Subject: Radio-controlled surface cleaner for our hire fleet

Hello,

We hire out cleaning equipment to contractors who wash car parks, yards and loading bays. Their people spend whole shifts in the spray. We want a radio-controlled surface cleaning robot that they can stand back from, fed by the pressure washers we already hire out. We would take 200 a year.

It should clean a strip at least 500 mm wide, and 600 m² an hour. Bays often leave no room to turn, so it must move over to the next strip without turning round. Floors are wet, with bumps and dips of 25 mm and ramps of 15 %. When stopped on a ramp, it must stand still.

Our washers give 24 L/min at up to 310 bar and 121 °C, through hoses that end in 3/8 inch quick-connect sockets. The trailing hose drags with up to 80 N on the flat, from any side. A snagged hose pulls with 150 N, level or 45° downward, and nothing may bend.

It must run for 2 hours on the 56 V, 7.5 Ah slide-on pack that we stock. The pack is 146 mm wide, 197 mm long and weighs 2.7 kg. Its T slot is 90.6 mm wide and 9.3 mm high, behind a 76.6 mm neck. Its sockets take two 6.3 x 1 mm blades, 10 mm apart, and a notch in the slot's roof takes a catch. The electrics are to meet IP67.

The machine has to pass a 700 mm gate and fit a transport cage 950 mm long and 550 mm high. Two people lift it, so 40 kg at most, ready to work.

If someone presses stop, the radio drops out or the battery dies, the wheels must stop and the water must shut within 2 seconds.

Hirers are rough on machines. Our depots must be able to change worn wheel parts with hand tools. This is a premium product: price matters, but less than days off hire.

Regards,
Fleet manager

# The design

**What the jets and the hose do to a light machine**

At 37.6 kg the robot weighs 369 N. The jets push back: 0.4 kg/s leaving at about 249 m/s gives 100 N, of which 98 N is lift. The wheels keep 271 N.

A wheel that can also move sideways grips along a 45° line. With an assumed friction of 0.55 on wet concrete, the pull is 0.55 x 271 x 0.71 = 106 N. That covers 80 N of hose drag on the flat. A 15 % ramp takes 55 N of it.

**Past a 700 mm gate, with no room to turn**

| Choice | Taken | Rejected, and why |
|---|---|---|
| Wheel position | Ahead of and behind the deck: 659 mm wide | Beside the deck: even a 500 mm nozzle circle needs a 572 mm ring, plus two 55 mm wheels and 10 mm gaps, 702 mm |
| Moving over | Four mecanum wheels, four motors | Two driven wheels and castors can't sidestep; four steered wheels need four more motors and sealed pivots |
| Uneven floor | Front beam rocks on a pivot | A rigid frame lifts a wheel on a 25 mm bump, and mecanum steering needs all four |
| Motors | In the beams, in line with the wheels | In the body, the front wheels' chains would have to cross the rocking pivot |

The wheelbase is 690 mm and the track 600 mm. The wheels' inner corners then clear the brush ring by more than 50 mm, even with the front beam rocked. The nozzles run on a 550 mm circle.

The front beam rocks 6° each way, until its top plate meets the frame rails, whose tips are milled 1.85 mm thinner underneath. That is 600 x sin 6° = 63 mm from wheel to wheel, or 59 mm when rollers touch the floor at their inner ends. Two 25 mm bumps under opposite corners need 50 mm. A 433 mm track would clear the brush ring too, but at 5° it gives only 38 mm, and a side pull of about 75 N lifts a rear wheel.

**Wheels and drives**

Each 152.4 mm wheel has 15 barrel rollers at 45°. Each roller spans 27° of the rim and they stand 24° apart, so one always touches the floor.

600 m²/h over 550 mm needs 0.30 m/s, or 38 rpm. The 42 mm planetary gearmotor gives 60 rpm and 5 N m. With the jets off, the wheels slip at about 143 N, which asks 143/4 x 0.076 = 2.7 N m of each motor. Grip is the limit, not torque.

Two motors with their blocks and terminals take 326 mm end to end, inside a 515 mm beam. If half the weight stands on one wheel (185 N), its centre is 42.5 mm outside the block. Two 6902 bearings, 11 mm apart, then carry about 660 N and 470 N. In a sidestep, 72 N of grip at the floor adds up to 72 x 76/11 = 500 N to each. The gearmotor's own shaft carries mainly torque.

**Water, from a moving hose to a spinning bar**

The hose joins an arm that turns freely 447 mm above the floor, over the battery hood at 371 mm. The water runs down through a ball valve, a bridge across the body and a rotary seal to the spray bar. The jets lean 12°, and 100 N x sin 12° x 0.275 m = 5.7 N m spins the bar, so it needs no motor.

The seal runs carbide on carbide. Its 8 mm stem leaves 31 MPa x 50 mm² = 1.6 kN of thrust, which an angular contact bearing takes.

The worst snag is 150 N, 45° down at the arm's end. At the valve's lower thread it gives 106 N x 0.141 m + 106 N x 0.370 m = 54 N m. On a 15 mm thread root with an 8 mm bore that is about 178 MPa. Annealed 316 yields at about 205 MPa, and at 121 °C at about 170 MPa. The mast's nipple and adaptor, the hose arm and its nipple are therefore of duplex 2205, with about 350 MPa at 121 °C.

**Shutting the water without a battery**

A servo turns the valve through 36 and 54 tooth gears. Its 8 N m becomes 12 N m before losses. The valve's 90° takes 135° at the servo, or 1.5 s at 90°/s. A supercapacitor buffer holds 24 V x 2 A x 5 s = 240 J, and the stroke needs 54 J. A hand lever on the valve's gear shuts it if the servo is dead, but not if the servo has jammed.

The controller stops the wheels and shuts the valve when the radio drops out, or when the body tips quickly by 3°.

The stop button drops relays that part the motors from their drivers and brake them on resistors.

**Keeping water out of the electrics**

The body sheds water but isn't sealed. The boards sit in a box of their own, whose 3 mm foam gasket is squeezed to 2 mm. Leads enter by glands, and round sealed connectors let each beam, the rear lid and the right panel come off. The battery lead runs in conduit through the gap between the lids. An O-ring under each bearing housing and a membrane vent protect each beam.

**Materials and processes at 200 a year**

Only the rollers, 12,000 a year, justify a mould. Most other pieces come from laser, brake, lathe, mill or printer, so most shapes stay flat, round or simply bent.

| Pieces | Material | Process |
|---|---|---|
| Rails, bulkheads, bridge | Aluminium 6061-T6 | Laser-cut plate, rail tips milled, welded, powder-coated |
| Panels, lids, electronics box | Aluminium 5052-H32 | Laser, brake, powder coat |
| Beam tubes | Aluminium 6063-T6 | Sawn box section, drilled |
| Motor blocks | Aluminium 6061-T6 | Milled, anodised |
| Bearing housings, hubs, rims | Aluminium 6061-T6 | Turned, drilled |
| Wheel shafts | Stainless 303 | Turned, keyway milled |
| Wheel plates | Steel DC01 | Laser, bent tabs, zinc |
| Rollers on their cores | TPU on PA6 | Moulded over sawn tube |
| Deck shell | Aluminium 5052-H32 | Spun |
| Spindle, seal post | Stainless 420 | Turned from tempered bar |
| Swivel cap | Brass C360 | Turned |
| Spray bar | Stainless 304 | Sawn, turned, welded |
| Hose arm | Duplex 2205 | Sawn and turned |
| Valve box walls, gear plate | Phenolic laminate | Routed |
| Valve gear, servo pinion | Brass C360, stainless 303 | Turned, broached, hobbed |
| Hood halves, dock, latch, valve cover | ASA | Printed |

Bought: gearmotors, bearings, seals, valve, servo, hose swivel, fittings, nozzles, brush, battery, converter, radio and stop button.

**Building it and keeping it on hire**

1. Weld and coat the frame, then bolt the deck with its swivel and spray bar under the rails.
2. Build the four drives on the bench and slide them into the beams. Push the front beam's rod into its bushes and bolt on the rear beam.
3. Fit the electronics box, panels and lids.
4. Lower the complete mast through the bridge. Tighten the flat union first, then the lock nuts, then the valve box's feet, so that the frame's welding errors don't strain the pipe.
5. Fit the wheels and slide on the battery.

A worn roller comes out with one M4 screw and nut. The screws that hold a drive stand outside the body, so the drive comes out with the lids on.

**Check against the brief**

- Strip of 500 mm: met, 550 mm between nozzle centres.
- 600 m²/h: met, about 950 at 60 rpm without overlap.
- Moving over without turning: met, on four driven mecanum wheels.
- 25 mm bumps and dips: met for a bump under any one wheel, or under two opposite corners, which need 50 mm of the 59 mm of rocking; the beams stand 31 mm clear. A bump under a rear wheel tips the body 2.4°, and the tilt cut-off trips at a quick 3°; on a 433 mm track it would tip 3.3°. A bump under one rear wheel and a dip under the other tip the body 4.8°, which stops it if it comes quickly, so the cut-off's rule must be changed to let such ground pass and still catch a lifting wheel, then tried there. With the reverse under the front wheels as well, the beams would need 100 mm: missed, as a wheel lifts. The front beam must rock about 10° for that, with more room between its top plate and the rails.
- 15 % ramp: it climbs, but only about 49 N is left for the hose. Standing still is missed: there is no holding brake and it creeps, so it must be chocked. Each gearmotor needs a spring-applied brake, for which the 515 mm beams have room. Its torque, its switching and its wires are to be worked out, as each beam's grommet and connector are full with the motors' four wires. Of the 420/2 - 170 = 40 W to spare, the four brakes and the valve's new actuator may take 20 W. Neither the brakes nor that actuator is in the model yet, and both must be before release.
- 24 L/min, 310 bar, 121 °C: two size 03 nozzles pass the flow. Fittings are rated for 350 bar, valve and hose swivel for 150 °C. The rotary seal and the welded spray bar are to be proof-tested.
- 80 N of hose drag: from behind, to be tested, as it rests on the assumed friction. From the side, a rear wheel lifts at (271/2 x 300)/(447 - 83) = 112 N, or about 105 N when a roller touches the floor at its inner end. The limit is a seventh less, 90 N, and the cut-off guards it; to be tested, as it is barely above the drag.
- 150 N snag: the duplex threads hold by calculation, with 178 MPa against 350 MPa in hot water. The bought hose swivel's stem, of 316, is stressed to about 160 MPa, close to the 170 MPa at which it yields hot, so it is to be proof-loaded hot. The bridge isn't shown to hold: welding softens its 24 x 7.94 mm bar, and the share of the bending that the bar takes, and the union below it, is to be worked out. Pulled from the side with the jets on, the machine tips over at 271 x 300/447 = 182 N or less, to be tested.
- 2 hours: 420 Wh at an estimated 170 W gives 2.5 hours, or 420/190 = 2.2 hours if the brakes and the valve's new actuator take their full 20 W; to be tested.
- IP67: to be tested.
- Gate and cage: met, 659 mm wide, 855 mm long with the antenna, 478 mm high. With the arm square to one side it is 700 mm wide, and the hose's socket takes it past that, so the arm must point fore or aft at the gate.
- 40 kg: met as drawn, 37.6 kg. Each beam's top plate runs out into a handle with a 110 x 30 mm hand slot; the front one lifts the frame by the pivot rod. The brakes and the valve's new actuator must stay within the 2.4 kg left, which is tight, so the changed machine is to be weighed.
- Stop within 2 s: the valve takes 1.5 s at the servo's rated speed, which leaves 0.5 s on the flat for the stop button and battery loss. At 310 bar that isn't shown yet: the valve's torque is to be had from its maker and set against the servo's 12 N m less losses, and the stroke timed. Radio loss is to be tested, as the receiver adds its own delay. On a ramp the wheels still creep. With a dead servo, only the hand lever shuts the water; with a jammed one, only the washer's own switch. An equally quick spring-return actuator, whose clutch lets go of a jammed motor, must replace the servo; its size is to be worked out, and its stroke timed at 310 bar.
- Hand tools: met for rollers, wheels and whole drives; the wheel bearings need a press, so we supply the depots with spare housings that have the bearings and wheel shaft pressed in.
- Battery pack: met, on a 90 x 8.8 mm rail with two blades. Each pack needs a hood of its own, screwed shut round it. Hose: met, by a 3/8 inch plug.
- Price: not costed; it has to be, at 200 a year, before release.

design.py (build123d, millimetres) builds the pieces and their assembly, and ends with product, the parts list, where each made piece names the folder of its shop programs. Its other words: bodies: what moves as one, the first standing still; joins: how the copies of a body hold; joints: a tree, each at 0 in the pose drawn; stops: copies that meet at the end of a range; couples: gears, screws, belts and cables; followers: pushed along until they touch; rolls: how it runs on the floor; springs: their two ends; cables: drawn only; order: each copy with the way it comes from, and how far; show: about six seconds of the product at work; along: threaded on before the wire is fixed; yearly: how many are made in a year; spec: the ratings, loads, sizes and flows of such a product; drives: what moves each axis; tools: tool points with their payload. Part 1 of 4:

FILE: design.py
"""Lavo Bot: a radio-controlled pressure washing robot on four mecanum wheels. The nose points to -y, the robot's left is +x."""
import functools
import math

from build123d import *


SHEET, BAR_PLATE, PLATE = 2.28, 7.94, 9.53  # stock thicknesses
EDGE, EASED = 0.5, 1.5  # lead-in chamfer of turned pieces; radius on the edges of the ears, the bridge and the beam plates
PITCH = {3: 0.5, 4: 0.7, 5: 0.8, 6: 1, 8: 1.25}  # metric coarse
CLEAR = {3: 3.4, 4: 4.5, 5: 5.5, 6: 6.6, 8: 9}  # clearance holes
PIPE, PIPE_PITCH, PIPE_GRIP, PIPE_TAP, STAND_OFF = 17.145, 1.411, 10.3, 13, 2  # 3/8 NPT, 18 turns an inch, made up three turns past hand-tight
SMALL_PIPE, SMALL_PIPE_GRIP, SMALL_PIPE_TAP, SMALL_PIPE_L, SMALL_PIPE_DRILL = 13.157, 8, 12, 13, 11.5  # ISO 7-1: taper R 1/4 in parallel Rp 1/4, made up a turn and a half past hand-tight, of the pitch of G3/8
CAP_THREAD, PORT_PITCH, PORT_GRIP, PORT_RING_T = 16.662, 1.337, 12, 2  # G3/8, on a bonded seal
PIPE_END = PIPE_GRIP + STAND_OFF
TAPER, SMALL_PIPE_GAUGE, SMALL_PIPE_THREAD_L, PIPE_TIP, PIPE_THREAD_L = 1 / 16, 6, 9.7, 16.67, 15  # R 1/4 has its nominal size 6 from the tip; 3/8 NPT has a pitch diameter of 15.545 at the tip
SMALL_PIPE_TIP = SMALL_PIPE - TAPER * SMALL_PIPE_GAUGE
WATERWAY = 10

# Wheels
WHEEL_D, WHEEL_W, TRACK, WHEELBASE = 152.4, 55, 600, 690
AXLE_Z, AXLE_Y = WHEEL_D / 2, WHEELBASE / 2
ROLLERS, ROLLER_ANGLE, ROLLER_D, ROLLER_END_D, ROLLER_L = 15, 45, 19, 15, 46
ROLLER_CIRCLE = (WHEEL_D - ROLLER_D) / 2
CORE_D, CORE_BORE, CORE_L, AXLE_D, AXLE_WALL = 9.5, 6.6, 47, 6.35, 1  # the nylon core grows by 1.6 when soaked and hot
TAB_SPAN, TAB_R, TAB_HOLE = 49, 6, 4.3  # between a roller's two tabs
TAB_ROOT = (TAB_SPAN / 2 - SHEET) / math.sin(math.radians(ROLLER_ANGLE)) - WHEEL_W / 2 + 2 * SHEET
TAB_REACH = (WHEEL_W / 2 - 2 * SHEET - TAB_ROOT) * math.cos(math.radians(ROLLER_ANGLE))
TOOTH = [(TAB_ROOT - 1.5, ROLLER_CIRCLE + TAB_R), (TAB_ROOT, ROLLER_CIRCLE + TAB_R), (TAB_ROOT, ROLLER_CIRCLE - TAB_R - 4), (TAB_ROOT + 2.5, ROLLER_CIRCLE - TAB_R - 5)]
RIM_D, RIM_RECESS, RIM_LIP, RIM_LIP_H, RIM_WEB, RIM_COVE = 106, 82, 85, 1.5, 8, 6
RIM_W = WHEEL_W - 2 * SHEET
RIM_SCREWS, RIM_SCREW_R, RIM_TAP = 3, 48, 9
WHEEL_PHASE = -36  # a roller stands on the floor
HUB_SCREWS, HUB_SCREW_R = 6, 28
HUB_D, HUB_T, HUB_PILOT, HUB_L = 69, 9, 22, 20
HUB_SCREW_START = -90 - WHEEL_PHASE

# Beams
BEAM_L, BEAM_W, BEAM_H, BEAM_WALL, BEAM_CORNER, BEAM_TOP = 515, 57.15, 69.85, 3.175, 1.5, 103.5
BEAM_PLATE_L, BEAM_PLATE_CORNER = 529, 5
HANDLE_W, HANDLE_REACH, HANDLE_CORNER, HANDLE_SLOT = 140, 46, 12, (110, 30)
BEAM_SCREWS = [(side * x, y) for side in (1, -1) for x in (231.5, 252.5) for y in (-10.5, 10.5)]
GROMMET_HOLE, GROMMET_Z, WIRE_D, WIRE_SPREAD, PLUG_HOLE = 12, 86, 2.2, 2, 10
VENT_X, VENT_THREAD, VENT_PITCH, VENT_L = -70, 12, 1, 6
PIVOT_Z, ROCK = 166, 6
EAR_W, EAR_GAP, ROD_D, ROD_PROUD = 52, 27, 25.4, 1.5
BUSH_BORE, BUSH_D, BUSH_L, BUSH_FLANGE, BUSH_T = 20, 23, 16.5, 30, 1.5
SLEEVE_D, SLEEVE_NECK, SLEEVE_L, END_PLAY, ROD_TAP = 38, 32, 55, 0.3, 18

# Wheel drive: z runs outward along the axle from the gearbox's face, y up
MOTOR_D, GEARBOX_L, CAN_L, MOTOR_BOSS, MOTOR_BOSS_H, MOTOR_SCREW_R = 42, 50, 67, 25, 2.5, 16
MOTOR_SHAFT, MOTOR_FLAT, MOTOR_SHAFT_L, MOTOR_FLAT_L, MOTOR_TAG, MOTOR_TAG_SIZE = 8, 7, 22, 16, 13.8, (3.8, 0.5, 6)
BLOCK_L, BLOCK_PLAY, BLOCK_CORNER, BLOCK_BORE, BLOCK_FLOOR, BLOCK_SINK, BLOCK_TAP, HOUSING_TAP, KEY_WAY_IN = 31.75, 0.6, 2, 22.5, 5, 7.5, 9.5, 9.5, 12
BLOCK_W, BLOCK_H = BEAM_W - 2 * BEAM_WALL - BLOCK_PLAY, BEAM_H - 2 * BEAM_WALL - BLOCK_PLAY
BLOCK_TOP, MOTOR_X = BEAM_TOP - BEAM_WALL - AXLE_Z, BEAM_L / 2 - BLOCK_L
WHEEL_BEARING = (15, 28, 7)  # 6902
HOUSING_PILOT, HOUSING_PILOT_L, HOUSING_FLANGE, HOUSING_FLANGE_T, HOUSING_D, HOUSING_LIP, HOUSING_SCREW_R = 31, 2, 61, 4, 37, 23.5, 26
HOUSING_SQUARE, FLANGE_RING, FLANGE_GROOVE = 48, (42, 1.5), (2, 1.15)  # the O-ring under the flange; its groove's width and depth
BOSS_SEAT, BOSS_SEAT_L, PILOT_SEAT_L = MOTOR_BOSS + 0.1, MOTOR_BOSS_H + 0.5, HOUSING_PILOT_L + 0.5
SPACER_L, SPACER_BORE, INNER_SPACER_D, HOUSING_FLOAT, TERMINAL = 4, 24, 19, 0.3, (6, 3, 14)
BEARINGS_L = 2 * WHEEL_BEARING[2] + SPACER_L
BORE_GROOVE, BORE_GROOVE_W = 29.4, 1.3  # DIN 472, 28
SEAL_BORE, SEAL_D, SEAL_W, HOUSING_L = 17, 30, 7, 29
SHAFT_START, SHAFT_GROOVE, CLIP_GROOVE_W, SHAFT_END_D, SHAFT_TAP = 4, 14.3, 1.1, 12, 12  # DIN 471, 15
SET_SCREWS = (12.5, 19)
KEY_WAY_AT = sum(SET_SCREWS) / 2
PLUG_XS = (-MOTOR_X - KEY_WAY_AT, 0, MOTOR_X + KEY_WAY_AT)
WHEEL_AT = TRACK / 2 - MOTOR_X
HUB_AT = WHEEL_AT - RIM_WEB / 2 - HUB_T
SHAFT_END = HUB_AT + HUB_L - 0.5
KEY_W, KEY_L, KEY_SINK, KEY_RISE = 4, 16, 2.5, 1.8  # DIN 6885
KEY_AT = (HUB_AT + SHAFT_END) / 2

# Body and frame
BODY_HALF, SKIRT_Z, LID_Z, LID_HALF = 138, 124, 235, 134
NOSE_Y, NOSE_Z, BREAK_Y, TAIL_Y, GAP_FRONT, GAP_REAR = -298, 194, -57, 368, -30, 40
SLOPE = math.atan2(LID_Z - NOSE_Z, BREAK_Y - NOSE_Y)
FLANGE, FLANGE_SHORT, CLINCH_HOLE, LEG_NOTCH = 19, 1.5, 5.4, (46, 3)
LID_SCREW_X, SLOPE_SCREW_Y, TOP_SCREW_YS, NOSE_SCREW_Z, TAIL_SCREW_Z = 126, -177, (-41, 51, 190, 340), 162, 184
SLOT_Y, SLOT_W, SLOT_TOP, ROD_SLOT = 290, 14, 168, 28
DECK_TOP = BEAM_TOP + 2 * PLATE
RAIL_W, RAIL_OUT, RAIL_TIP, RAIL_CORNER, RAIL_STEP = 25.4, 110, -326, 6, (11, 1.85)  # the length and depth of the step under the tip
RAIL_X, RAIL_TOP = RAIL_OUT - RAIL_W / 2, DECK_TOP + PLATE
TAIL_ROOM, TAIL_HOLE, HANGER_DEPTH, HANGER_VEE, PLUG_NOTCH = 3.5, 4.8, 10, 60, (26, 14)
FRONT_WALL_Y, REAR_WALL_Y = NOSE_Y + 2 * SHEET, TAIL_Y - 2 * SHEET - TAIL_ROOM
BULKHEAD_HALF, FRONT_WALL_TOP, REAR_WALL_TOP, WINDOW, WINDOW_X, WINDOW_CORNER = 133, 189, 226, (92, 56), 58, 10
DECK_BOLT_YS, RISER_L, RISER_H = (-240, -80, 80, 240), 60, 19.05
TAIL_Z = RAIL_TOP + 0.5  # lids and panels end just above the frame
BRIDGE_Z, BRIDGE_W, LEG_W_AT_LID, MAST_HOLE, BRIDGE_BOSS, BRIDGE_CORNER = 275.5, 24, 36, 25, 35, 2.5
MAST_PLAY = 3  # up and down at the valve box's feet, for the welded frame and the one taper thread between swivel and valve
SADDLE_WEB, SADDLE_ROOM, SADDLE_HOLE = 3.2, 2.5, 21
BRIDGE_TOP = BRIDGE_Z + BAR_PLATE
SADDLE_Z = BRIDGE_TOP + SADDLE_WEB - PLATE
LEG_FOOT_Z = DECK_TOP + 2
LEG_FOOT_W = BRIDGE_W + (LEG_W_AT_LID - BRIDGE_W) * (BRIDGE_Z - LEG_FOOT_Z) / (BRIDGE_Z - LID_Z)
ANTENNA_AT, ANTENNA_THREAD, ANTENNA_L, ANTENNA_LEAN, ANTENNA_OUT = (286, 182), 6.35, 175, 57, 11  # 1/4-36 SMA bulkhead
STOP_AT, STOP_HOLE, STOP_HEAD, STOP_NOTCH = (-112, 314), 22.3, 40, (40, 8.5, 5)  # on the rear lid, at the corner nearest the operator
BREAKER_AT, BREAKER_HOLE = (-80, 180), 12.2  # on the right panel

# Deck and brush
DECK_D, DECK_T, DECK_RIM_Z, DECK_CORNER, DECK_HOLE = 610, 3.42, 73, 5.2, 50
SPARE_BOLTS = [(182, 220), (-182, 220)]
CLIPS, CLIP_START, CLIP_W, CLIP_T, CLIP_SCREW_Z, CLIP_TOP, CLIP_LIP, CLIP_BITE = 11, -40, 25, 0.76, 81.5, 89, 3.2, 0.15
CHANNEL_R, CHANNEL_W, CHANNEL_H, BRISTLE_T, BRISTLE_Z, BRISTLE_FLARE, TUFTS = 311, 7.5, 13, 2.4, 10, 3, 240
CLIP_FACE = math.sqrt((DECK_D / 2 - DECK_T) ** 2 - (CLIP_W / 2) ** 2)
CHANNEL_TOP = DECK_RIM_Z - 2.4
CLIP_JAWS = (CHANNEL_TOP - CLIP_BITE, CHANNEL_TOP - CHANNEL_H + CLIP_BITE)
CLIP_LINE = [(CLIP_FACE - CLIP_T, CLIP_TOP), (CLIP_FACE - CLIP_T, CLIP_JAWS[0]), *[(CHANNEL_R, z) for z in CLIP_JAWS], (CHANNEL_R - CLIP_LIP, CLIP_JAWS[1])]

# Spray swivel and bar: z from the deck's top
SWIVEL_BEARING = (17, 40, 12)  # 6203 below, 7203 above
SWIVEL_FLANGE, SWIVEL_FLANGE_T, SWIVEL_D, SWIVEL_H, SWIVEL_PILOT_L, SWIVEL_LIP, SWIVEL_SEAT, SWIVEL_BOLT_R = 94, 10, 63, 49, 6, 34, 6, 39
SWIVEL_SPACER_L, BACKING_D, BACKING_T = 14, 170, 3.04
BEARINGS_TOP = SWIVEL_SEAT + 2 * SWIVEL_BEARING[2] + SWIVEL_SPACER_L
COLLAR_D, COLLAR_H, COLLAR_SEAL_D, SPINDLE_BORE, SPINDLE_GROOVE, SPINDLE_SHOULDER = 22, 8, 35, 6.5, 16.2, -14
SPINDLE_FLATS, FLATS_W, FLATS_Z = 15, 6.35, -11
SPINDLE_TIP, SPINDLE_TOP = SPINDLE_SHOULDER - SMALL_PIPE_L, BEARINGS_TOP + COLLAR_H
LOWER_SEAL_TOP, UPPER_SEAL_TOP, LOWER_SEAL_STOP = SEAL_W + 0.5 - SWIVEL_PILOT_L, BEARINGS_TOP + SEAL_W + 0.5, (28, 1.5)
CAP_D, CAP_TOP, CAP_FLANGE_T, CAP_SCREW_R, CAP_TAP, CAP_ROOM, WEEP = 32, LID_Z + 0.5 - DECK_TOP, 10, 26, 12, (27, 5), 4
SEAT_D, SEAT_T, SEAT_NOSE, SEAT_SHRINK, FACE_BORE = 9, 6, 1, 0.03, 5.5
FACE_Z, POST_Z = SPINDLE_TOP + SEAT_NOSE, SPINDLE_TOP + 2 * SEAT_NOSE
POST_GUIDE, POST_HEAD_L, POST_STEM, POST_L, POST_FLOAT, POST_SCREW_AT, POST_SLOT, POST_SLOT_ENDS = 16, 18, 8, 41, 2, 12, (4.763, 2.25), (9.7, 12.5)
O_RING_AT, O_RING_CORD, O_RING_GROOVE, O_RING_GROOVE_W, SPRING_L, SPRING_FREE, SPRING_WIRE, SPRING_D = 91.5, 1.5, 10.4, 2, 14, 20, 1.2, 13
BAR_HUB_D, BAR_HUB_L, BAR_HUB_DEPTH, BAR_DROP, TUBE_SOCKET, CROSS_BORE = 41, 30, 20, 16, 6, 8
TUBE_D, TUBE_WALL, SOCKET_D, NOZZLE_R, JET_LEAN, NOZZLE_OUT = 17.2, 3.2, 17.5, 275, 12, 13
HOLDER_D, HOLDER_TOP, HOLDER_DROP, HOLDER_DEPTH, HOLDER_SOCKET = 25, 14, 21, 24, 5

# Mast and hose arm
NIPPLE_HEX, COUPLING_L, ARM_Z, ARM_L, ARM_D, ARM_WALL = 10, 27, 447, 272, 17.2, 3.2
HOSE_SWIVEL_D, HOSE_SWIVEL_H, HOSE_SWIVEL_BOSS, ADAPTOR_TOP, MAST_TOP = 33.5, 47, 28, 419, 478
RISER_HEX, UNION_RISE, UNION_NUT_L, UNION_GRIP, STANDPIPE_HEX, MAST_NUT, MAST_WASHER = 7, 16.5, 18.5, 10, (296, 303.5), (27, 6), (34, 21, 3)
UNION_THREAD, UNION_PITCH, UNION_HEAD, UNION_NECK, UNION_BORE = 20.64, 1.588, (18.9, 4.5), 15.8, 8  # ISO 8434-3 O-ring face seal, 13/16-16
UNION_RING, UNION_GROOVE = (12.42, 1.78), (16, 2.3, 1.4)  # the groove's outside, width and depth
UNION_Z = DECK_TOP + CAP_TOP + PORT_RING_T + UNION_RISE
COUPLING_AT = HOSE_SWIVEL_BOSS + NIPPLE_HEX + 2 * STAND_OFF
ARM_START = COUPLING_AT + COUPLING_L - PIPE_GRIP

# Valve box: its pieces are drawn in (y, z) about the valve's stem
VALVE_Z, VALVE_BLOCK, VALVE_L = 343, (38, 56, 34), 74
VALVE_SCREWS = [(-14, 23), (-14, -8), (14, 8), (14, -23)]
BOX_LEFT, BOX_RIGHT, CHEEK_T, COVER_T, COVER_ROOF = 17, -43, 3, 3, 41  # left and right: the inner faces of the two cheeks
CHEEK = [(-40, -69), (-27, -69), (-22, -51), (19, -51), (20, -69), (31, -69), (33, -45), (95, -45), (95, COVER_ROOF), (-30, COVER_ROOF)]
COVER_LINE = [(21, -45), (95, -45), (95, COVER_ROOF), (-30, COVER_ROOF), (-37.2, -37)]
COVER_SCREWS, COVER_BOSS = [(-21, 36.5), (19, 36.5), (57, 36.5), (90.5, 36.5), (70, 32), (90.5, -40), (-32, -33)], 8
FOOT_SCREWS = [(y, SADDLE_Z + PLATE / 2 - VALVE_Z) for y in (-33.5, 25.5)]
TIE_AT, LUG_EDGE, LUG_W, LUG_L, FOOT_SLOT = (16.5, -40), 4.5, 6.5, 7.4, 3.175
SERVO_AT, SERVO_CASE, SERVO_CORNER, SERVO_IN, SERVO_OUT, SERVO_EARS = (50, -17), (32, 44), 5, 16.5, 17, (44, 20)
MODULE, GEAR_TEETH, PINION_TEETH, GEAR_W, BACKLASH, SQUARE, GEAR_X, MESH_ANGLE = 1, 54, 36, 10, 0.08, 7, -36, -16
STEM, GEAR_PLATE_T, GEAR_PLATE = 10, 5, [(-21, -30), (56, -30), (56, -3), (21, 30), (-21, 30)]
LEVER_X, LEVER_T, LEVER_L, LEVER_W, LEVER_EYE, LEVER_WASHER = -49, 4.76, 84, 14, 26, (20, 4.3, 1.25)
GEAR_HUB, GEAR_FLATS, GEAR_FLATS_L = 16, 12, 4.5
MESH = MODULE * (GEAR_TEETH + PINION_TEETH) / 2
PINION_AT = (MESH * math.cos(math.radians(MESH_ANGLE)), MESH * math.sin(math.radians(MESH_ANGLE)))
PINION_TURN = MESH_ANGLE * (1 + GEAR_TEETH / PINION_TEETH) + 180 + 180 / PINION_TEETH
PILOT_3, PILOT_4, PILOT_DEPTH, BOSS_ROOT = 2.4, 3.3, 10, 1  # for thread-forming screws

# Battery, hood and dock: sections in (x, z) above the lid
HOOD_Y, HOOD_L, HOOD_T = 168, 204, 3
HOOD_SIDE = [(0, 136), (54, 127), (83, 96), (83, 33), (72, 23), (46, 23)]
HOOD_NOTCH = [(46, 43.8), (17, 43.8), (8, 62)]
HOOD_SCREWS, HOOD_BOSS = [(0, 130.5), (77.5, 94), (-77.5, 94), (75, 33.5), (-75, 33.5)], 8
HOOD_HALF_L = HOOD_L / 2 - HOOD_T
BATTERY_SIDE = [(0, 126), (28, 126), (50, 122), (73, 96), (73, 42), (67, 34), (67, 26.4), (38.3, 26.4), (38.3, 33.7), (45.3, 33.7), (45.3, 43), (0, 43)]
DOCK_Y, DOCK_L, DOCK_FOOT_L, DOCK_W, DOCK_RAIL_W, DOCK_H, DOCK_RAIL_T = 140, 190, 135, 76, 90, 42.8, 8.8
DOCK_SCREWS = [(x, y) for x in (-32, 32) for y in (155, 260)]
CONDUIT_D, CONDUIT_Z = 14, 17
BATTERY_L, BATTERY_Y = HOOD_L - 2 * HOOD_T - 0.8, HOOD_Y + HOOD_T + 0.4
# The contact block stands in front of the pack, and its blades point aft through a gasket
CONTACT, CONTACT_FOOT, CONTACT_GASKET, CONTACT_GASKET_H, CONTACT_GAP = (20, 14, 27), 30, 5, 13.5, 3.6
BLADE_X, BLADE_T, BLADE_W, BLADE_L, BLADE_POINT, SLOT_PLAY, SLOT_FLARE = 5, 1, 6.3, 15, 2.5, 0.4, 1.2
CONTACT_Y, BLADE_Z = BATTERY_Y - CONTACT_GAP, CONTACT_FOOT + CONTACT[2] - CONTACT_GASKET_H / 2
PLUNGER_D, PLUNGER_L, PLUNGER_PIN, PLUNGER_STROKE, PLUNGER_Z, PLUNGER_RIB = 12, 45, 6, 15, 33, (20, 24)
OVER_TRAVEL, PLUNGER_SUNK, PLUNGER_SPARE, PLUNGER_GUIDE = 1.2, 1, 2, 24  # the latched pack can still go forward so far, and the plunger's pin further
# The latch is drawn in (y, z) about its pin
LATCH_AT, LATCH_W, LATCH_PIN, LATCH_PIN_L, LATCH_PLAY, LATCH_SWING = (-23, 202, 38), 19, 4, 35, 0.3, 12
LATCH_FRONT, LATCH_TAIL, LATCH_UNDER, LATCH_CHIN, LATCH_TOP, LATCH_PAD = -55, 14, -6.5, -2, 4.5, (17.5, 9.5)
HOOK_R, HOOK_H, HOOK_L, HOOK_CREST = 22.5, 4, 13.5, 3
LATCH_SPRING_D, LATCH_SPRING_WIRE, LATCH_SPRING_L, LATCH_SPRING_FREE, LATCH_SEAT = 8, 0.8, 17, 22, (-30, -2)

# In-line connectors in their clips: the valve's on the rear lid, the rear beam's on its plate, the stop button's on the right rail, the others on the deck
LINK_L, LINK_D, LINK_RISE, LINK_CLIP_AT, VALVE_LINK_AT = 66, 15, 9.6, 44, (62, 58)
FRONT_LINK_AT, REAR_LINK_AT, BATTERY_LINK_AT, SWITCH_LINK_AT, STOP_LINK_AT = (45, -200), (-70, 336), (-62, -40), (-70, -200), (-RAIL_X, -40)

# Electronics box
CASE_HALF, CASE_Y, CASE_L, CASE_H, CASE_FOOT, CASE_RIM, CASE_RIM_T, CASE_RIM_IN, CASE_CORNER = 107, 182, 200, 80, 26, 11, 4.76, 5, 6
CASE_WING = 25  # the walls' height beyond the rim, which leaves room for the stop button
GASKET_T, GASKET_FREE, GASKET_STOP, GASKET_HOLE = 2, 3, 6, 6.2
CASE_SCREWS = [(x, side * (CASE_L + CASE_RIM) / 2) for side in (-1, 1) for x in (-CASE_HALF - CASE_RIM / 2, -40, 40, CASE_HALF + CASE_RIM / 2)] + [(side * (CASE_HALF + CASE_RIM / 2), y) for side in (-1, 1) for y in (-36, 36)]
CASE_FEET = [(side * RAIL_X, end * (CASE_L / 2 + CASE_FOOT - 7.5)) for side in (-1, 1) for end in (-1, 1)]
GLAND_HOLE, GLAND_Z, FRONT_GLANDS, REAR_GLANDS = 16.2, 52, (82, 45, -45, -82), (45, -3)
BOARD_T, STANDOFF_L, STANDOFF_HOLE, STANDOFF_TAP, BOARD_HOLE, BOARD_INSET, BOARD_CORNER = 1.6, 10, 4.2, 5.5, 3.2, 4.5, 2
DRIVER_SIZE, CONTROLLER_SIZE, POWER_SIZE = (84, 56), (84, 56), (100, 70)
BOARDS = [(DRIVER_SIZE, (59, -62), 0), (DRIVER_SIZE, (59, 62), 180), (CONTROLLER_SIZE, (59, 0), 0), (POWER_SIZE, (-50, -50), 0)]
BRIDGES, HEAT_PAD = {"left": (26, -4), "right": (-14, -4)}, (20, 20, 9)
DRIVER_PLUGS = {"supply": (6, 21.5), "signal": (-24, 21.5), **{motor: (x - 2, -22) for motor, (x, _) in BRIDGES.items()}}
CONTROLLER_PLUGS = {"supply": (-35, 0), "front": (-12, -22), "rear": (-12, 22), "radio": (14, 22), "valve": (20, -22), "stopped": (36, 4)}
POWER_PLUGS = {"supply": (-28, 26), "stop": (0, -29), "front": (40, -12), "rear": (40, 12), "controller": (18, 28), "stopped": (24, -29), "resistor": (-43, -8)}
CONVERTER_AT, CONVERTER, CONVERTER_EARS, STUD_HOLE = (-64, 44), (74, 74, 32), 87, 4
BUFFER_AT, BUFFER, BUFFER_EARS, RECEIVER_AT, RECEIVER = (-5, 39), (40, 76, 34), 88, (-3, 44), (24, 44, 14)
RESISTOR_AT, RESISTOR_CASE, RESISTOR_FOOT, RESISTOR_TAGS, RESISTOR_HOLES = (-60, 58), (50, 14, 16), (10, 29, 2.5), 72, [(-19.85, -10.7), (19.85, 10.7)]

UP = (Align.CENTER, Align.CENTER, Align.MIN)
DOWN = (Align.CENTER, Align.CENTER, Align.MAX)
FLIP = Rot(0, 180, 0)


# ---------------------------------------------------------------- sketches and cutters that several pieces use

def polygon(points):
    """A closed sketch through the points, whichever way round they run."""
    area = sum(a[0] * b[1] - a[1] * b[0] for a, b in zip(points, [*points[1:], points[0]]))
    with BuildSketch(mode=Mode.PRIVATE) as shape:
        Polygon(*(points if area > 0 else points[::-1]), align=None)
    return shape.sketch


def half_section(corners, edge=EDGE):
    """The section of a round piece in XZ, anticlockwise through (diameter, z). Outside square corners are chamfered by edge, or by a third value."""
    points, spots = [], [Vector(c[0] / 2, c[1]) for c in corners]
    for k, here in enumerate(spots):
        before, after = (here - spots[k - 1]).normalized(), (spots[(k + 1) % len(spots)] - here).normalized()
        size = corners[k][2] if len(corners[k]) > 2 else edge
        points += [here - before * size, here + after * size] if size and here.X > 0 and before.cross(after).Z > 0.999 else [here]
    return Plane.XZ * polygon([(p.X, p.Y) for p in points])


def beside(line, distance):
    """The open line, moved to its left."""
    spots = [Vector(p) for p in line]
    normals = [Vector(0, 0, 1).cross(b - a).normalized() for a, b in zip(spots, spots[1:])]
    moved = [p + (n + m) * (distance / (1 + n.dot(m))) for p, n, m in zip(spots, [normals[0], *normals], [*normals, normals[-1]])]
    return [(p.X, p.Y) for p in moved]


def bent_strip(line, t):
    """The section of a bent sheet that lies to the left of the line; inside radii are one thickness."""
    other = beside(line, t)
    with BuildSketch(mode=Mode.PRIVATE) as strip:
        add(polygon([*line, *other[::-1]]))
        for k in range(1, len(line) - 1):
            left = (Vector(line[k]) - Vector(line[k - 1])).cross(Vector(line[k + 1]) - Vector(line[k])).Z > 0
            fillet(strip.vertices().sort_by_distance(Vector(line[k]))[0], 2 * t if left else t)
            fillet(strip.vertices().sort_by_distance(Vector(other[k]))[0], t if left else 2 * t)
    return strip.sketch


def both_sides(half):
    """A half outline that starts on the centre line, with its mirror image."""
    return [*half, *[(-x, z) for x, z in half[::-1] if x]]


def tap_drill(d, pitch=None):
    """Stock drills come in tenths to 13, then in sixty-fourths of an inch."""
    core = d - (pitch or PITCH[d])
    return round(core, 1) if core <= 13 else round(round(core * 64 / 25.4) * 25.4 / 64, 3)


def drill_depth(pitch, depth):
    return depth + 2 * pitch


def drilled(d, depth):
    """A blind hole below z = 0, with the drill's point."""
    with BuildPart(mode=Mode.PRIVATE) as hole:
        revolve(half_section([(0, -depth - 0.3 * d), (d, -depth), (d, 0), (0, 0)], 0), Axis.Z)
    return hole.part


def tapped(d, depth, pitch=None):
    """A blind tapped hole below z = 0."""
    pitch = pitch or PITCH[d]
    with BuildPart(mode=Mode.PRIVATE) as hole:
        add(drilled(tap_drill(d, pitch), drill_depth(pitch, depth)))
        Cylinder(d / 2, depth, align=DOWN)
    return hole.part


def hexagon(flats, z, height):
    """A hexagon with turned corners, standing on z."""
    with BuildPart(mode=Mode.PRIVATE) as nut:
        revolve(Rot(0, 0, 15) * half_section([(0, z), (1.18 * flats, z), (1.18 * flats, z + height), (0, z + height)], min(0.07 * flats, height / 4)), Axis.Z)
        with BuildSketch(Plane.XY.offset(z)):
            RegularPolygon(flats / 2, 6, major_radius=False)
        extrude(amount=height, mode=Mode.INTERSECT)
    return nut.part


def ring(outside, bore, length, edge=0):
    with BuildPart(mode=Mode.PRIVATE) as piece:
        revolve(half_section([(bore, 0), (outside, 0), (outside, length), (bore, length)], edge), Axis.Z)
    return piece.part


def circle_of(radius, count, start=0):
    return [(radius * math.cos(a), radius * math.sin(a)) for a in (math.radians(start + 360 * k / count) for k in range(count))]


def facing(point, way):
    """A place whose z points that way."""
    return Plane(point, z_dir=way).location


def body_line(inset):
    """Nose, break and tail corners of the body's side view (y, z), so far under the lids' outside."""
    return beside([(TAIL_Y, TAIL_Z), (TAIL_Y, LID_Z), (BREAK_Y, LID_Z), (NOSE_Y, NOSE_Z), (NOSE_Y, SKIRT_Z)], inset)


def board_holes(size):
    return [(x * (size[0] / 2 - BOARD_INSET), y * (size[1] / 2 - BOARD_INSET)) for x in (-1, 1) for y in (-1, 1)]


RAIL_SCREW_YS = sorted({CASE_Y + y for _, y in CASE_FEET})
RAIL_END = AXLE_Y - BEAM_W / 2
FRONT_LID_LINE = [(GAP_FRONT, LID_Z), (BREAK_Y, LID_Z), (NOSE_Y, NOSE_Z), (NOSE_Y, TAIL_Z)]
REAR_LID_LINE = [(TAIL_Y, TAIL_Z), (TAIL_Y, LID_Z), (GAP_REAR, LID_Z)]
TRAY_LINE = [(-CASE_HALF, CASE_H), (-CASE_HALF, 0), (CASE_HALF, 0), (CASE_HALF, CASE_H)]
SLOPE_SCREW = (SLOPE_SCREW_Y, NOSE_Z + (SLOPE_SCREW_Y - NOSE_Y) * math.tan(SLOPE))
# Screws round the body's side view: the place on the lid (y, z), and the way their heads face
TOP_SCREWS = [(SLOPE_SCREW, (-math.sin(SLOPE), math.cos(SLOPE))), *[((y, LID_Z), (0, 1)) for y in TOP_SCREW_YS]]
END_SCREWS = [((NOSE_Y, NOSE_SCREW_Z), (-1, 0)), ((TAIL_Y, TAIL_SCREW_Z), (1, 0))]
HANGERS = [((NOSE_Y, FRONT_WALL_TOP - HANGER_DEPTH), (-1, 0)), ((TAIL_Y, REAR_WALL_TOP - HANGER_DEPTH), (1, 0))]
STANDOFFS = [(at[0] + x, at[1] + y) for size, at, _ in BOARDS for x, y in board_holes(size)]
STUDS = [(at[0], at[1] + end * ears / 2) for at, ears in ((CONVERTER_AT, CONVERTER_EARS), (BUFFER_AT, BUFFER_EARS)) for end in (-1, 1)]
RESISTOR_STUDS = [(RESISTOR_AT[0] + x, RESISTOR_AT[1] + z) for x, z in RESISTOR_HOLES]


def lid_places(screws, sunk=0):
    return [facing((side * LID_SCREW_X, y - sunk * ny, z - sunk * nz), (0, ny, nz)) for (y, z), (ny, nz) in screws for side in (1, -1)]


# ---------------------------------------------------------------- frame and body

def make_rail():
    """Carries the deck and the box; its rounded tip, stepped underneath, stops the front beam's rocking."""
    with BuildPart() as rail:
        with BuildSketch() as plan:
            with Locations((0, RAIL_TIP)):
                Rectangle(RAIL_W, RAIL_END - RAIL_TIP, align=(Align.CENTER, Align.MIN))
            fillet(plan.vertices().group_by(Axis.Y)[0], RAIL_CORNER)
        extrude(amount=PLATE)
        with Locations((0, RAIL_TIP, 0)):
            Box(2 * RAIL_W, 2 * RAIL_STEP[0], 2 * RAIL_STEP[1], mode=Mode.SUBTRACT)
        for ys, d in ((DECK_BOLT_YS, 6), (RAIL_SCREW_YS, 5)):
            with Locations(*[(0, y) for y in ys]):
                Hole(d / 2)
    return rail.part


def bulkhead_face(height):
    """The studs of the side panels hang in the two vees of its top edge."""
    slope = math.radians(HANGER_VEE / 2)
    depth = HANGER_DEPTH + STUD_HOLE / 2 / math.sin(slope)
    half = [(0, 0), (BULKHEAD_HALF, 0), (BULKHEAD_HALF, height - depth + (BULKHEAD_HALF - LID_SCREW_X) / math.tan(slope)), (LID_SCREW_X, height - depth), (LID_SCREW_X - depth * math.tan(slope), height)]
    with BuildSketch(mode=Mode.PRIVATE) as face:
        add(polygon(both_sides(half)[1:]))
        fillet(face.vertices(), 1.5)
    return face.sketch


def make_front_bulkhead():
    """The front beam's connector passes through the notch in its foot"""
    with BuildPart() as wall:
        with BuildSketch():
            add(bulkhead_face(FRONT_WALL_TOP - RAIL_TOP))
            with Locations((FRONT_LINK_AT[0], 0)):
                RectangleRounded(PLUG_NOTCH[0], 2 * PLUG_NOTCH[1], 6, mode=Mode.SUBTRACT)
        extrude(amount=PLATE)
        with Locations((0, PIVOT_Z - RAIL_TOP)):
            Hole(SLEEVE_NECK / 2 + 0.15)
        with Locations(*[(side * LID_SCREW_X, NOSE_SCREW_Z - RAIL_TOP) for side in (-1, 1)]):
            Hole(4 / 2)
    return wall.part


def make_rear_bulkhead():
    """It stands clear of the panels' tail flanges, whose screws slide in its plain holes, so that the welded frame's length may scatter"""
    height = REAR_WALL_TOP - RAIL_TOP
    with BuildPart() as wall:
        with BuildSketch():
            add(bulkhead_face(height))
            with Locations((-WINDOW_X, height / 2), (WINDOW_X, height / 2)):
                RectangleRounded(*WINDOW, WINDOW_CORNER, mode=Mode.SUBTRACT)
        extrude(amount=PLATE)
        with Locations(*[(side * LID_SCREW_X, TAIL_SCREW_Z - RAIL_TOP) for side in (-1, 1)]):
            Hole(TAIL_HOLE / 2)
    return wall.part


def make_pivot_sleeve():
    with BuildPart() as sleeve:
        revolve(half_section([(BUSH_D, 0), (SLEEVE_NECK, 0), (SLEEVE_NECK, PLATE), (SLEEVE_D, PLATE), (SLEEVE_D, SLEEVE_L), (BUSH_D, SLEEVE_L)]), Axis.Z)
    return sleeve.part


def make_bridge_leg():
    height = BRIDGE_Z - LEG_FOOT_Z
    with BuildPart() as leg:
        extrude(polygon([(-LEG_FOOT_W / 2, 0), (LEG_FOOT_W / 2, 0), (BRIDGE_W / 2, height), (-BRIDGE_W / 2, height)]), PLATE)
    return leg.part


def bridge_blank():
    with BuildPart(mode=Mode.PRIVATE) as blank:
        with BuildSketch() as plan:
            Rectangle(2 * (RAIL_OUT + PLATE), BRIDGE_W)
            Circle(BRIDGE_BOSS / 2)
            fillet(plan.vertices().filter_by(lambda v: abs(v.Y) > 1), BRIDGE_CORNER)
            Circle(MAST_HOLE / 2, mode=Mode.SUBTRACT)
        extrude(amount=BAR_PLATE)
    return blank.part


def make_bridge_bar():
    """The mast's two lock nuts clamp it. Until they are tight the mast floats 2.2 each way in its hole, so that the welded frame may scatter."""
    with BuildPart() as bar:
        add(bridge_blank())
        fillet(bar.faces().sort_by(Axis.Z)[-1].outer_wire().edges(), EASED)
    return bar.part


def saddle_blank():
    front, rear = FOOT_SCREWS[0][0] - LUG_EDGE, FOOT_SCREWS[1][0] + LUG_EDGE
    middle, width = (BOX_LEFT + BOX_RIGHT) / 2, BOX_LEFT - BOX_RIGHT
    with BuildPart(mode=Mode.PRIVATE) as blank:
        with BuildSketch():
            with Locations((middle, (front + rear) / 2)):
                RectangleRounded(width, rear - front, 1.5)
            with Locations((middle, front), (middle, rear)):  # each notch's wall keeps two of the feet's nuts from turning
                Rectangle(width - 2 * LUG_W, 2 * LUG_L, mode=Mode.SUBTRACT)
            Circle(SADDLE_HOLE / 2, mode=Mode.SUBTRACT)
        extrude(amount=PLATE)
    return blank.part


def make_mast_saddle():
    """Carries the valve box's feet. It straddles the bridge with room all round, floats with the mast, and is clamped with it."""
    with BuildPart() as saddle:
        add(saddle_blank())
        with BuildSketch():
            Rectangle(2 * RAIL_OUT, BRIDGE_W + 2 * SADDLE_ROOM)
            Circle(BRIDGE_BOSS / 2 + SADDLE_ROOM)
        extrude(amount=PLATE - SADDLE_WEB, mode=Mode.SUBTRACT)
        with Locations(*[facing((0, y, PLATE / 2), (1, 0, 0)) for y, _ in FOOT_SCREWS]):
            Hole(CLEAR[3] / 2)
    return saddle.part


def panel_web(holes):
    """The flat of a side panel between its bends, in (y, z)."""
    with BuildSketch(mode=Mode.PRIVATE) as web:
        add(polygon([*body_line(3 * SHEET), (SLOT_Y, SKIRT_Z), (SLOT_Y, TAIL_Z)]))
        with Locations((SLOT_Y, SKIRT_Z)):
            RectangleRounded(SLOT_W, 2 * (SLOT_TOP - SKIRT_Z), 2, mode=Mode.SUBTRACT)
        for at, d in holes:
            with Locations(at):
                Circle(d / 2, mode=Mode.SUBTRACT)
    return web.sketch


def side_panel(holes):
    """The outside lies on z = 0; four flanges rise to carry the lids."""
    corners = [Vector(p) for p in body_line(3 * SHEET)]
    section = bent_strip([(-SHEET, 0), (2 * SHEET, 0), (2 * SHEET, FLANGE)], SHEET)
    with BuildPart(mode=Mode.PRIVATE) as panel:
        extrude(panel_web(holes), SHEET)
        for a, b in zip(corners, corners[1:]):
            way = (b - a).normalized()
            start = Plane(b - way * FLANGE_SHORT, x_dir=way.cross(Vector(0, 0, 1)), z_dir=-way)
            extrude(start * section, (b - a).length - 2 * FLANGE_SHORT, dir=-way)
        with Locations((0, LID_Z, FLANGE)):  # room for the bridge's leg
            Box(LEG_NOTCH[0], 6 * SHEET, LEG_NOTCH[1], align=DOWN, mode=Mode.SUBTRACT)
        for screws, d in (([*TOP_SCREWS, END_SCREWS[1]], CLINCH_HOLE), (END_SCREWS[:1], CLEAR[4]), (HANGERS, STUD_HOLE)):
            with Locations(*[facing((*at, BODY_HALF - LID_SCREW_X), (*way, 0)) for at, way in screws]):
                Hole(d / 2, 3 * SHEET)
    return panel.part


RIGHT_PANEL_HOLES = [(BREAKER_AT, BREAKER_HOLE)]
LEFT_PANEL_HOLES = [(ANTENNA_AT, 6.6)]


def make_right_panel():
    with BuildPart() as panel:
        add(side_panel(RIGHT_PANEL_HOLES))
        with BuildSketch(Plane.XZ.offset(-LID_Z)):  # room for the stop button's nut and contacts
            with Locations((STOP_AT[1], FLANGE)):
                RectangleRounded(STOP_NOTCH[0], 2 * STOP_NOTCH[1], STOP_NOTCH[2])
        extrude(amount=3 * SHEET, mode=Mode.SUBTRACT)
    return panel.part


def make_left_panel():
    with BuildPart() as panel:
        add(side_panel(LEFT_PANEL_HOLES))
        mirror(about=Plane.YZ, mode=Mode.REPLACE)
    return panel.part


def make_front_lid():
    with BuildPart() as lid:
        extrude(Plane.YZ * bent_strip(FRONT_LID_LINE, SHEET), LID_HALF, both=True)
        with Locations(*lid_places([END_SCREWS[0], *TOP_SCREWS[:2]])):
            Hole(CLEAR[4] / 2, 2 * SHEET)
        with BuildSketch(Plane.XZ.offset(-NOSE_Y)):  # the lid drops over the pivot rod
            with Locations((0, RAIL_TOP)):
                SlotCenterToCenter(2 * (PIVOT_Z - RAIL_TOP), ROD_SLOT, rotation=90)
        extrude(amount=2 * SHEET, both=True, mode=Mode.SUBTRACT)
    return lid.part


def make_rear_lid():
    with BuildPart() as lid:
        extrude(Plane.YZ * bent_strip(REAR_LID_LINE, SHEET), LID_HALF, both=True)
        with Locations(*lid_places([END_SCREWS[1], *TOP_SCREWS[2:]]), *[Pos(x, y, LID_Z) for x, y in DOCK_SCREWS]):
            Hole(CLEAR[4] / 2, 2 * SHEET)
        with Locations((*STOP_AT, LID_Z)):
            Hole(STOP_HOLE / 2, 2 * SHEET)
    return lid.part


# ---------------------------------------------------------------- beams and pivot

def make_beam_tube():
    """Its top lies on z = 0; the motor wires leave by the wall that faces the deck, where it also breathes through a membrane vent.
    The plugged holes underneath are a drain, and the key's way to the set screws."""
    with BuildPart() as tube:
        with BuildSketch(Plane.YZ):
            with Locations((0, -BEAM_H / 2)):
                RectangleRounded(BEAM_W, BEAM_H, BEAM_CORNER)
                Rectangle(BEAM_W - 2 * BEAM_WALL, BEAM_H - 2 * BEAM_WALL, mode=Mode.SUBTRACT)
        extrude(amount=BEAM_L / 2, both=True)
        with Locations(*BEAM_SCREWS):
            Hole(CLEAR[5] / 2, 2 * BEAM_WALL)
        with Locations(facing((0, BEAM_W / 2, GROMMET_Z - BEAM_TOP), (0, 1, 0))):
            Hole(GROMMET_HOLE / 2, 2 * BEAM_WALL)
        with Locations(facing((VENT_X, BEAM_W / 2, GROMMET_Z - BEAM_TOP), (0, 1, 0))):
            Hole(VENT_THREAD / 2, 2 * BEAM_WALL)
        with Locations(*[(x, 0, -BEAM_H) for x in PLUG_XS]):
            Hole(PLUG_HOLE / 2, 2 * BEAM_WALL)
    return tube.part


def make_beam_plate():
    """Its slotted tongue is the handle at that end of the machine"""
    front = -BEAM_W / 2
    with BuildPart() as plate:
        with BuildSketch() as plan:
            RectangleRounded(BEAM_PLATE_L, BEAM_W, BEAM_PLATE_CORNER)
            with Locations((0, front)):
                RectangleRounded(HANDLE_W, 2 * HANDLE_REACH, HANDLE_CORNER)
            fillet(plan.vertices().filter_by(lambda v: abs(v.Y - front) < 0.01 and abs(v.X) < HANDLE_W), HANDLE_CORNER / 2)
            with Locations((0, front - HANDLE_SLOT[1] / 2)):
                RectangleRounded(*HANDLE_SLOT, HANDLE_CORNER, mode=Mode.SUBTRACT)
        extrude(amount=PLATE)
        fillet([edge for face in plate.faces().filter_by(Axis.Z) for edge in face.edges()], EASED)
        with Locations(*BEAM_SCREWS):
            Hole(CLEAR[5] / 2)
    return plate.part


RISER_X = (BEAM_L - RISER_L) / 2
RISER_HOLES = [(x - RISER_X, y) for x, y in BEAM_SCREWS if x > 0]


def make_beam_riser():
    """Sets the rear beam down from the frame, level with the front one"""
    with BuildPart() as riser:
        Box(RISER_L, BEAM_W, RISER_H, align=UP)
        with Locations(*RISER_HOLES):
            Hole(CLEAR[5] / 2)
    return riser.part


def ear_blank():
    with BuildPart(mode=Mode.PRIVATE) as blank:
        with BuildSketch():
            Circle(EAR_W / 2)
            Rectangle(EAR_W, PIVOT_Z - BEAM_TOP - PLATE, align=(Align.CENTER, Align.MAX))
            Circle(ROD_D / 2 + 0.15, mode=Mode.SUBTRACT)
        extrude(amount=PLATE)
    return blank.part


def make_pivot_ear():
    with BuildPart() as ear:
        add(ear_blank())
        fillet([edge for face in ear.faces().filter_by(Axis.Z) for edge in face.outer_wire().edges()], EASED)
    return ear.part


ROD_START = -AXLE_Y - EAR_GAP / 2 - PLATE - ROD_PROUD
ROD_SHOULDER = FRONT_WALL_Y - BUSH_T - END_PLAY / 2 - ROD_START
ROD_L = ROD_SHOULDER + SLEEVE_L + 2 * BUSH_T + END_PLAY


def make_pivot_rod():
    journal = BUSH_BORE - 0.1
    with BuildPart() as rod:
        revolve(half_section([(0, 0), (ROD_D, 0, ROD_PROUD), (ROD_D, ROD_SHOULDER), (journal, ROD_SHOULDER), (journal, ROD_L, 1), (0, ROD_L)]), Axis.Z)
        with Locations((0, 0, ROD_L)):
            add(tapped(8, ROD_TAP), mode=Mode.SUBTRACT)
    return rod.part


# ---------------------------------------------------------------- wheel drive

MOTOR_SCREWS, HOUSING_SCREWS = circle_of(MOTOR_SCREW_R, 4), circle_of(HOUSING_SCREW_R, 4, 45)
BLOCK_TOP_SCREWS = [(y, x - MOTOR_X) for x, y in BEAM_SCREWS if x > 0]


def make_motor_block():
    """Plugs the beam's end, bedded in a sealant that doesn't harden: the gearmotor on one face, the bearing housing on the other.
    The O-ring's groove goes round every way in: bore, pilot and the motor screws' sinks. The tapped holes are blind."""
    with BuildPart() as block:
        with BuildSketch():
            with Locations((0, BLOCK_TOP - BLOCK_H / 2)):
                RectangleRounded(BLOCK_W, BLOCK_H, BLOCK_CORNER)
        extrude(amount=BLOCK_L)
        chamfer(block.faces().sort_by(Axis.Z)[0].edges(), EDGE)
        Hole(BLOCK_BORE / 2)
        Cylinder(BOSS_SEAT / 2, BOSS_SEAT_L, align=UP, mode=Mode.SUBTRACT)
        with Locations((0, 0, BLOCK_L)):
            Cylinder(HOUSING_PILOT / 2, PILOT_SEAT_L, align=DOWN, mode=Mode.SUBTRACT)
            Cone(HOUSING_PILOT / 2, HOUSING_PILOT / 2 + EDGE, EDGE, align=DOWN, mode=Mode.SUBTRACT)
            with Locations((0, 0, -FLANGE_GROOVE[1])):
                add(ring(FLANGE_RING[0] + 2 * FLANGE_GROOVE[0], FLANGE_RING[0], FLANGE_GROOVE[1]), mode=Mode.SUBTRACT)
            with Locations(*MOTOR_SCREWS):
                CounterBoreHole(CLEAR[4] / 2, BLOCK_SINK / 2, BLOCK_L - BLOCK_FLOOR)
            with Locations(*HOUSING_SCREWS):
                add(tapped(4, HOUSING_TAP), mode=Mode.SUBTRACT)
        with Locations(*[facing((x, BLOCK_TOP, z), (0, 1, 0)) for x, z in BLOCK_TOP_SCREWS]):
            add(tapped(5, BLOCK_TAP), mode=Mode.SUBTRACT)
        with Locations(facing((0, 0, KEY_WAY_AT), (0, -1, 0))):  # the key's way to the set screws
            Cylinder(KEY_WAY_IN / 2, BLOCK_H, align=UP, mode=Mode.SUBTRACT)
    return block.part


def housing_blank():
    """Both bearing seats are bored M7 in one chucking, and drawn at their nominal size."""
    seat, pilot, seal = WHEEL_BEARING[1], HOUSING_PILOT - HOUSING_FLOAT, HOUSING_L - SEAL_W - 0.5
    with BuildPart(mode=Mode.PRIVATE) as blank:
        revolve(half_section([(HOUSING_LIP, -HOUSING_PILOT_L), (pilot, -HOUSING_PILOT_L), (pilot, 0), (HOUSING_FLANGE, 0), (HOUSING_FLANGE, HOUSING_FLANGE_T),
                              (HOUSING_D, HOUSING_FLANGE_T), (HOUSING_D, HOUSING_L), (SEAL_D, HOUSING_L), (SEAL_D, seal), (seat, seal), (seat, 0), (HOUSING_LIP, 0, 0)]), Axis.Z)
        with Locations((0, 0, BEARINGS_L)):
            Cylinder(BORE_GROOVE / 2, BORE_GROOVE_W, align=UP, mode=Mode.SUBTRACT)
    return blank.part


def make_bearing_housing():
    """Its flange bears on the block at z = 0, and squeezes the O-ring there by 23%.
    The pilot floats, so that the gearmotor's shaft centres it: the set screws are tightened before the flange's."""
    with BuildPart() as housing:
        add(housing_blank())
        Box(HOUSING_SQUARE, HOUSING_SQUARE, 2 * HOUSING_L, mode=Mode.INTERSECT)
        with Locations(*HOUSING_SCREWS):
            Hole(CLEAR[4] / 2)
    return housing.part


def make_bearing_spacer():
    with BuildPart() as spacer:
        add(ring(WHEEL_BEARING[1] - 0.2, SPACER_BORE, SPACER_L, 0.3))
    return spacer.part


def make_inner_spacer():
    """As long as the outer one: no press force passes through the balls."""
    with BuildPart() as spacer:
        add(ring(INNER_SPACER_D, WHEEL_BEARING[0] + 0.1, SPACER_L, 0.3))
    return spacer.part


SHAFT_COLLAR = BLOCK_L + BEARINGS_L
SHAFT_BORE, SHAFT_BORE_L = MOTOR_SHAFT + 0.02, MOTOR_SHAFT_L - SHAFT_START + 2


def make_wheel_shaft():
    """The bearings' seat is turned k5, and drawn at its nominal size."""
    seat, end = WHEEL_BEARING[0], SHAFT_END_D - 0.02
    with BuildPart() as shaft:
        revolve(half_section([(0, SHAFT_START), (seat, SHAFT_START), (seat, SHAFT_COLLAR), (SEAL_BORE, SHAFT_COLLAR, 0.3), (SEAL_BORE, HUB_AT), (end, HUB_AT), (end, SHAFT_END), (0, SHAFT_END)]), Axis.Z)
        with Locations((0, 0, BLOCK_L - CLIP_GROOVE_W)):
            add(ring(seat + 1, SHAFT_GROOVE, CLIP_GROOVE_W), mode=Mode.SUBTRACT)
        with Locations(facing((0, 0, SHAFT_START), (0, 0, -1))):  # H7 for the gearmotor's shaft
            add(drilled(MOTOR_SHAFT - 0.2, SHAFT_BORE_L + 1), mode=Mode.SUBTRACT)
            Hole(SHAFT_BORE / 2, SHAFT_BORE_L)
        with Locations((0, 0, SHAFT_END)):
            add(tapped(5, SHAFT_TAP), mode=Mode.SUBTRACT)
        with Locations(*[facing((0, 0, z), (1, 0, 0)) for z in SET_SCREWS]):
            Cylinder(5 / 2, seat, align=UP, mode=Mode.SUBTRACT)
        with BuildSketch(Plane.YZ.offset(SHAFT_END_D / 2 - KEY_SINK)):
            with Locations((0, KEY_AT)):
                SlotOverall(KEY_L, KEY_W, rotation=90)
        extrude(amount=KEY_W, mode=Mode.SUBTRACT)
    return shaft.part

def make_wheel_hub():
    pilot = HUB_PILOT - 0.05
    with BuildPart() as hub:
        revolve(half_section([(SHAFT_END_D, 0), (HUB_D, 0), (HUB_D, HUB_T), (pilot, HUB_T), (pilot, HUB_L), (SHAFT_END_D, HUB_L)]), Axis.Z)
        Box(SHAFT_END_D / 2 + KEY_RISE, KEY_W, HUB_L, align=(Align.MIN, Align.CENTER, Align.MIN), mode=Mode.SUBTRACT)
        with PolarLocations(HUB_SCREW_R, HUB_SCREWS):
            Hole(5 / 2)
    return hub.part


# ---------------------------------------------------------------- mecanum wheel

PLATE_SCREWS = circle_of(RIM_SCREW_R, RIM_SCREWS, 90)


def make_wheel_rim():
    lip, face, web = RIM_W / 2 + RIM_LIP_H, RIM_W / 2, RIM_WEB / 2
    half = [(RIM_D, face), (RIM_LIP, face), (RIM_LIP, lip, 0.4), (RIM_RECESS, lip, 0.4), (RIM_RECESS, web), (HUB_PILOT, web)]
    with BuildPart() as rim:
        revolve(half_section([*half, *[(c[0], -c[1], *c[2:]) for c in half[::-1]]]), Axis.Z)
        fillet(rim.edges().filter_by(GeomType.CIRCLE).filter_by(lambda e: abs(2 * e.radius - RIM_RECESS) < 0.01 and abs(e.center().Z) < web + 0.01), RIM_COVE)
        with PolarLocations(HUB_SCREW_R, HUB_SCREWS, HUB_SCREW_START):
            Hole(CLEAR[5] / 2)
        with Locations(*[facing((x, y, side * face), (0, 0, side)) for x, y in PLATE_SCREWS for side in (1, -1)]):
            add(tapped(4, RIM_TAP), mode=Mode.SUBTRACT)
    return rim.part


def plate_star():
    """The flat middle of a wheel plate: a saw tooth for each roller."""
    corners = [Vector(p).rotate(Axis.Z, -360 * k / ROLLERS) for k in range(ROLLERS) for p in TOOTH]
    with BuildSketch(mode=Mode.PRIVATE) as star:
        add(polygon([(p.X, p.Y) for p in corners]))
        Circle(RIM_LIP / 2 + 0.15, mode=Mode.SUBTRACT)
        with Locations(*PLATE_SCREWS):
            Circle(CLEAR[4] / 2, mode=Mode.SUBTRACT)
    return star.sketch


@functools.cache
def make_left_hand_wheel_plate():
    """The outside lies on z = 0; the tabs lean inward, square to the rollers."""
    hinge = Axis((TAB_ROOT, 0, 2 * SHEET), (0, -1, 0))
    tab_plane = Plane((TAB_ROOT, ROLLER_CIRCLE, 0)).location
    with BuildPart() as tab:
        with BuildSketch(Plane.YZ.offset(TAB_ROOT)):
            with Locations((ROLLER_CIRCLE, SHEET / 2)):
                Rectangle(2 * TAB_R, SHEET)
        revolve(axis=hinge, revolution_arc=ROLLER_ANGLE)
        with BuildSketch(Plane(Pos(hinge.position) * Rot(0, -ROLLER_ANGLE, 0) * Pos(-hinge.position) * tab_plane)):
            Rectangle(TAB_REACH, 2 * TAB_R, align=(Align.MIN, Align.CENTER))
            with Locations((TAB_REACH, 0)):
                Circle(TAB_R)
                Circle(TAB_HOLE / 2, mode=Mode.SUBTRACT)
        extrude(amount=SHEET)
    with BuildPart() as plate:
        extrude(plate_star(), SHEET)
        with PolarLocations(0, ROLLERS):
            add(tab.part)
    return plate.part


def make_right_hand_wheel_plate():
    with BuildPart() as plate:
        add(make_left_hand_wheel_plate())
        mirror(about=Plane.YZ, mode=Mode.REPLACE)
    return plate.part


def make_roller_axle():
    """The roller's screw clamps it between the two tabs, and the core runs on it"""
    with BuildPart() as axle:
        with Locations((0, 0, -TAB_SPAN / 2)):
            add(ring(AXLE_D, AXLE_D - 2 * AXLE_WALL, TAB_SPAN))
    return axle.part


def make_roller_core():
    with BuildPart() as core:
        with Locations((0, 0, -CORE_L / 2)):
            add(ring(CORE_D, CORE_BORE, CORE_L))
    return core.part


def make_roller():
    """The barrel's arc keeps the wheel round."""
    with BuildPart() as roller:
        with BuildSketch(Plane.XZ):
            with BuildLine():
                ThreePointArc((ROLLER_END_D / 2, -ROLLER_L / 2), (ROLLER_D / 2, 0), (ROLLER_END_D / 2, ROLLER_L / 2))
                Polyline((ROLLER_END_D / 2, ROLLER_L / 2), (CORE_D / 2, ROLLER_L / 2), (CORE_D / 2, -ROLLER_L / 2), (ROLLER_END_D / 2, -ROLLER_L / 2))
            make_face()
        revolve(axis=Axis.Z)
    return roller.part


# ---------------------------------------------------------------- deck, spray swivel and bar

CLIP_ANGLES = [CLIP_START + 360 * k / CLIPS for k in range(CLIPS)]
DECK_BOLTS = [(side * RAIL_X, y) for side in (-1, 1) for y in DECK_BOLT_YS]
SWIVEL_BOLTS, CAP_SCREWS = circle_of(SWIVEL_BOLT_R, 4, 45), circle_of(CAP_SCREW_R, 4, 45)
DECK_H = DECK_TOP - DECK_RIM_Z


def make_deck_shell():
    """Spun; its top lies on z = 0."""
    r = DECK_D / 2
    with BuildPart() as deck:
        with BuildSketch(Plane.XZ) as section:
            add(polygon([(DECK_HOLE / 2, 0), (r, 0), (r, -DECK_H), (r - DECK_T, -DECK_H), (r - DECK_T, -DECK_T), (DECK_HOLE / 2, -DECK_T)]))
            fillet(section.vertices().sort_by_distance((r, 0, 0))[0], DECK_CORNER + DECK_T)
            fillet(section.vertices().sort_by_distance((r - DECK_T, -DECK_T, 0))[0], DECK_CORNER)
        revolve(axis=Axis.Z)
        with Locations(*DECK_BOLTS, *SWIVEL_BOLTS, *SPARE_BOLTS):
            Hole(CLEAR[6] / 2, 2 * DECK_T)
        with Locations(*[Rot(0, 0, a) * facing((r, 0, CLIP_SCREW_Z - DECK_TOP), (1, 0, 0)) for a in CLIP_ANGLES]):
            Hole(CLEAR[5] / 2, 2 * DECK_T)
    return deck.part


def make_brush_clip():
    """Screwed inside the deck's wall; it reaches under the rim and round the brush channel."""
    with BuildPart() as clip:
        extrude(Plane.XZ * bent_strip([(r - CLIP_FACE, z - CLIP_SCREW_Z) for r, z in CLIP_LINE], CLIP_T), CLIP_W / 2, both=True)
        with Locations(facing((0, 0, 0), (1, 0, 0))):
            Hole(CLEAR[5] / 2, 2 * CLIP_T)
    return clip.part


def make_backing_plate():
    with BuildPart() as plate:
        with BuildSketch():
            Circle(BACKING_D / 2)
            Circle(DECK_HOLE / 2 + 0.2, mode=Mode.SUBTRACT)
            with Locations(*SWIVEL_BOLTS):
                Circle(CLEAR[6] / 2, mode=Mode.SUBTRACT)
        extrude(amount=BACKING_T)
    return plate.part
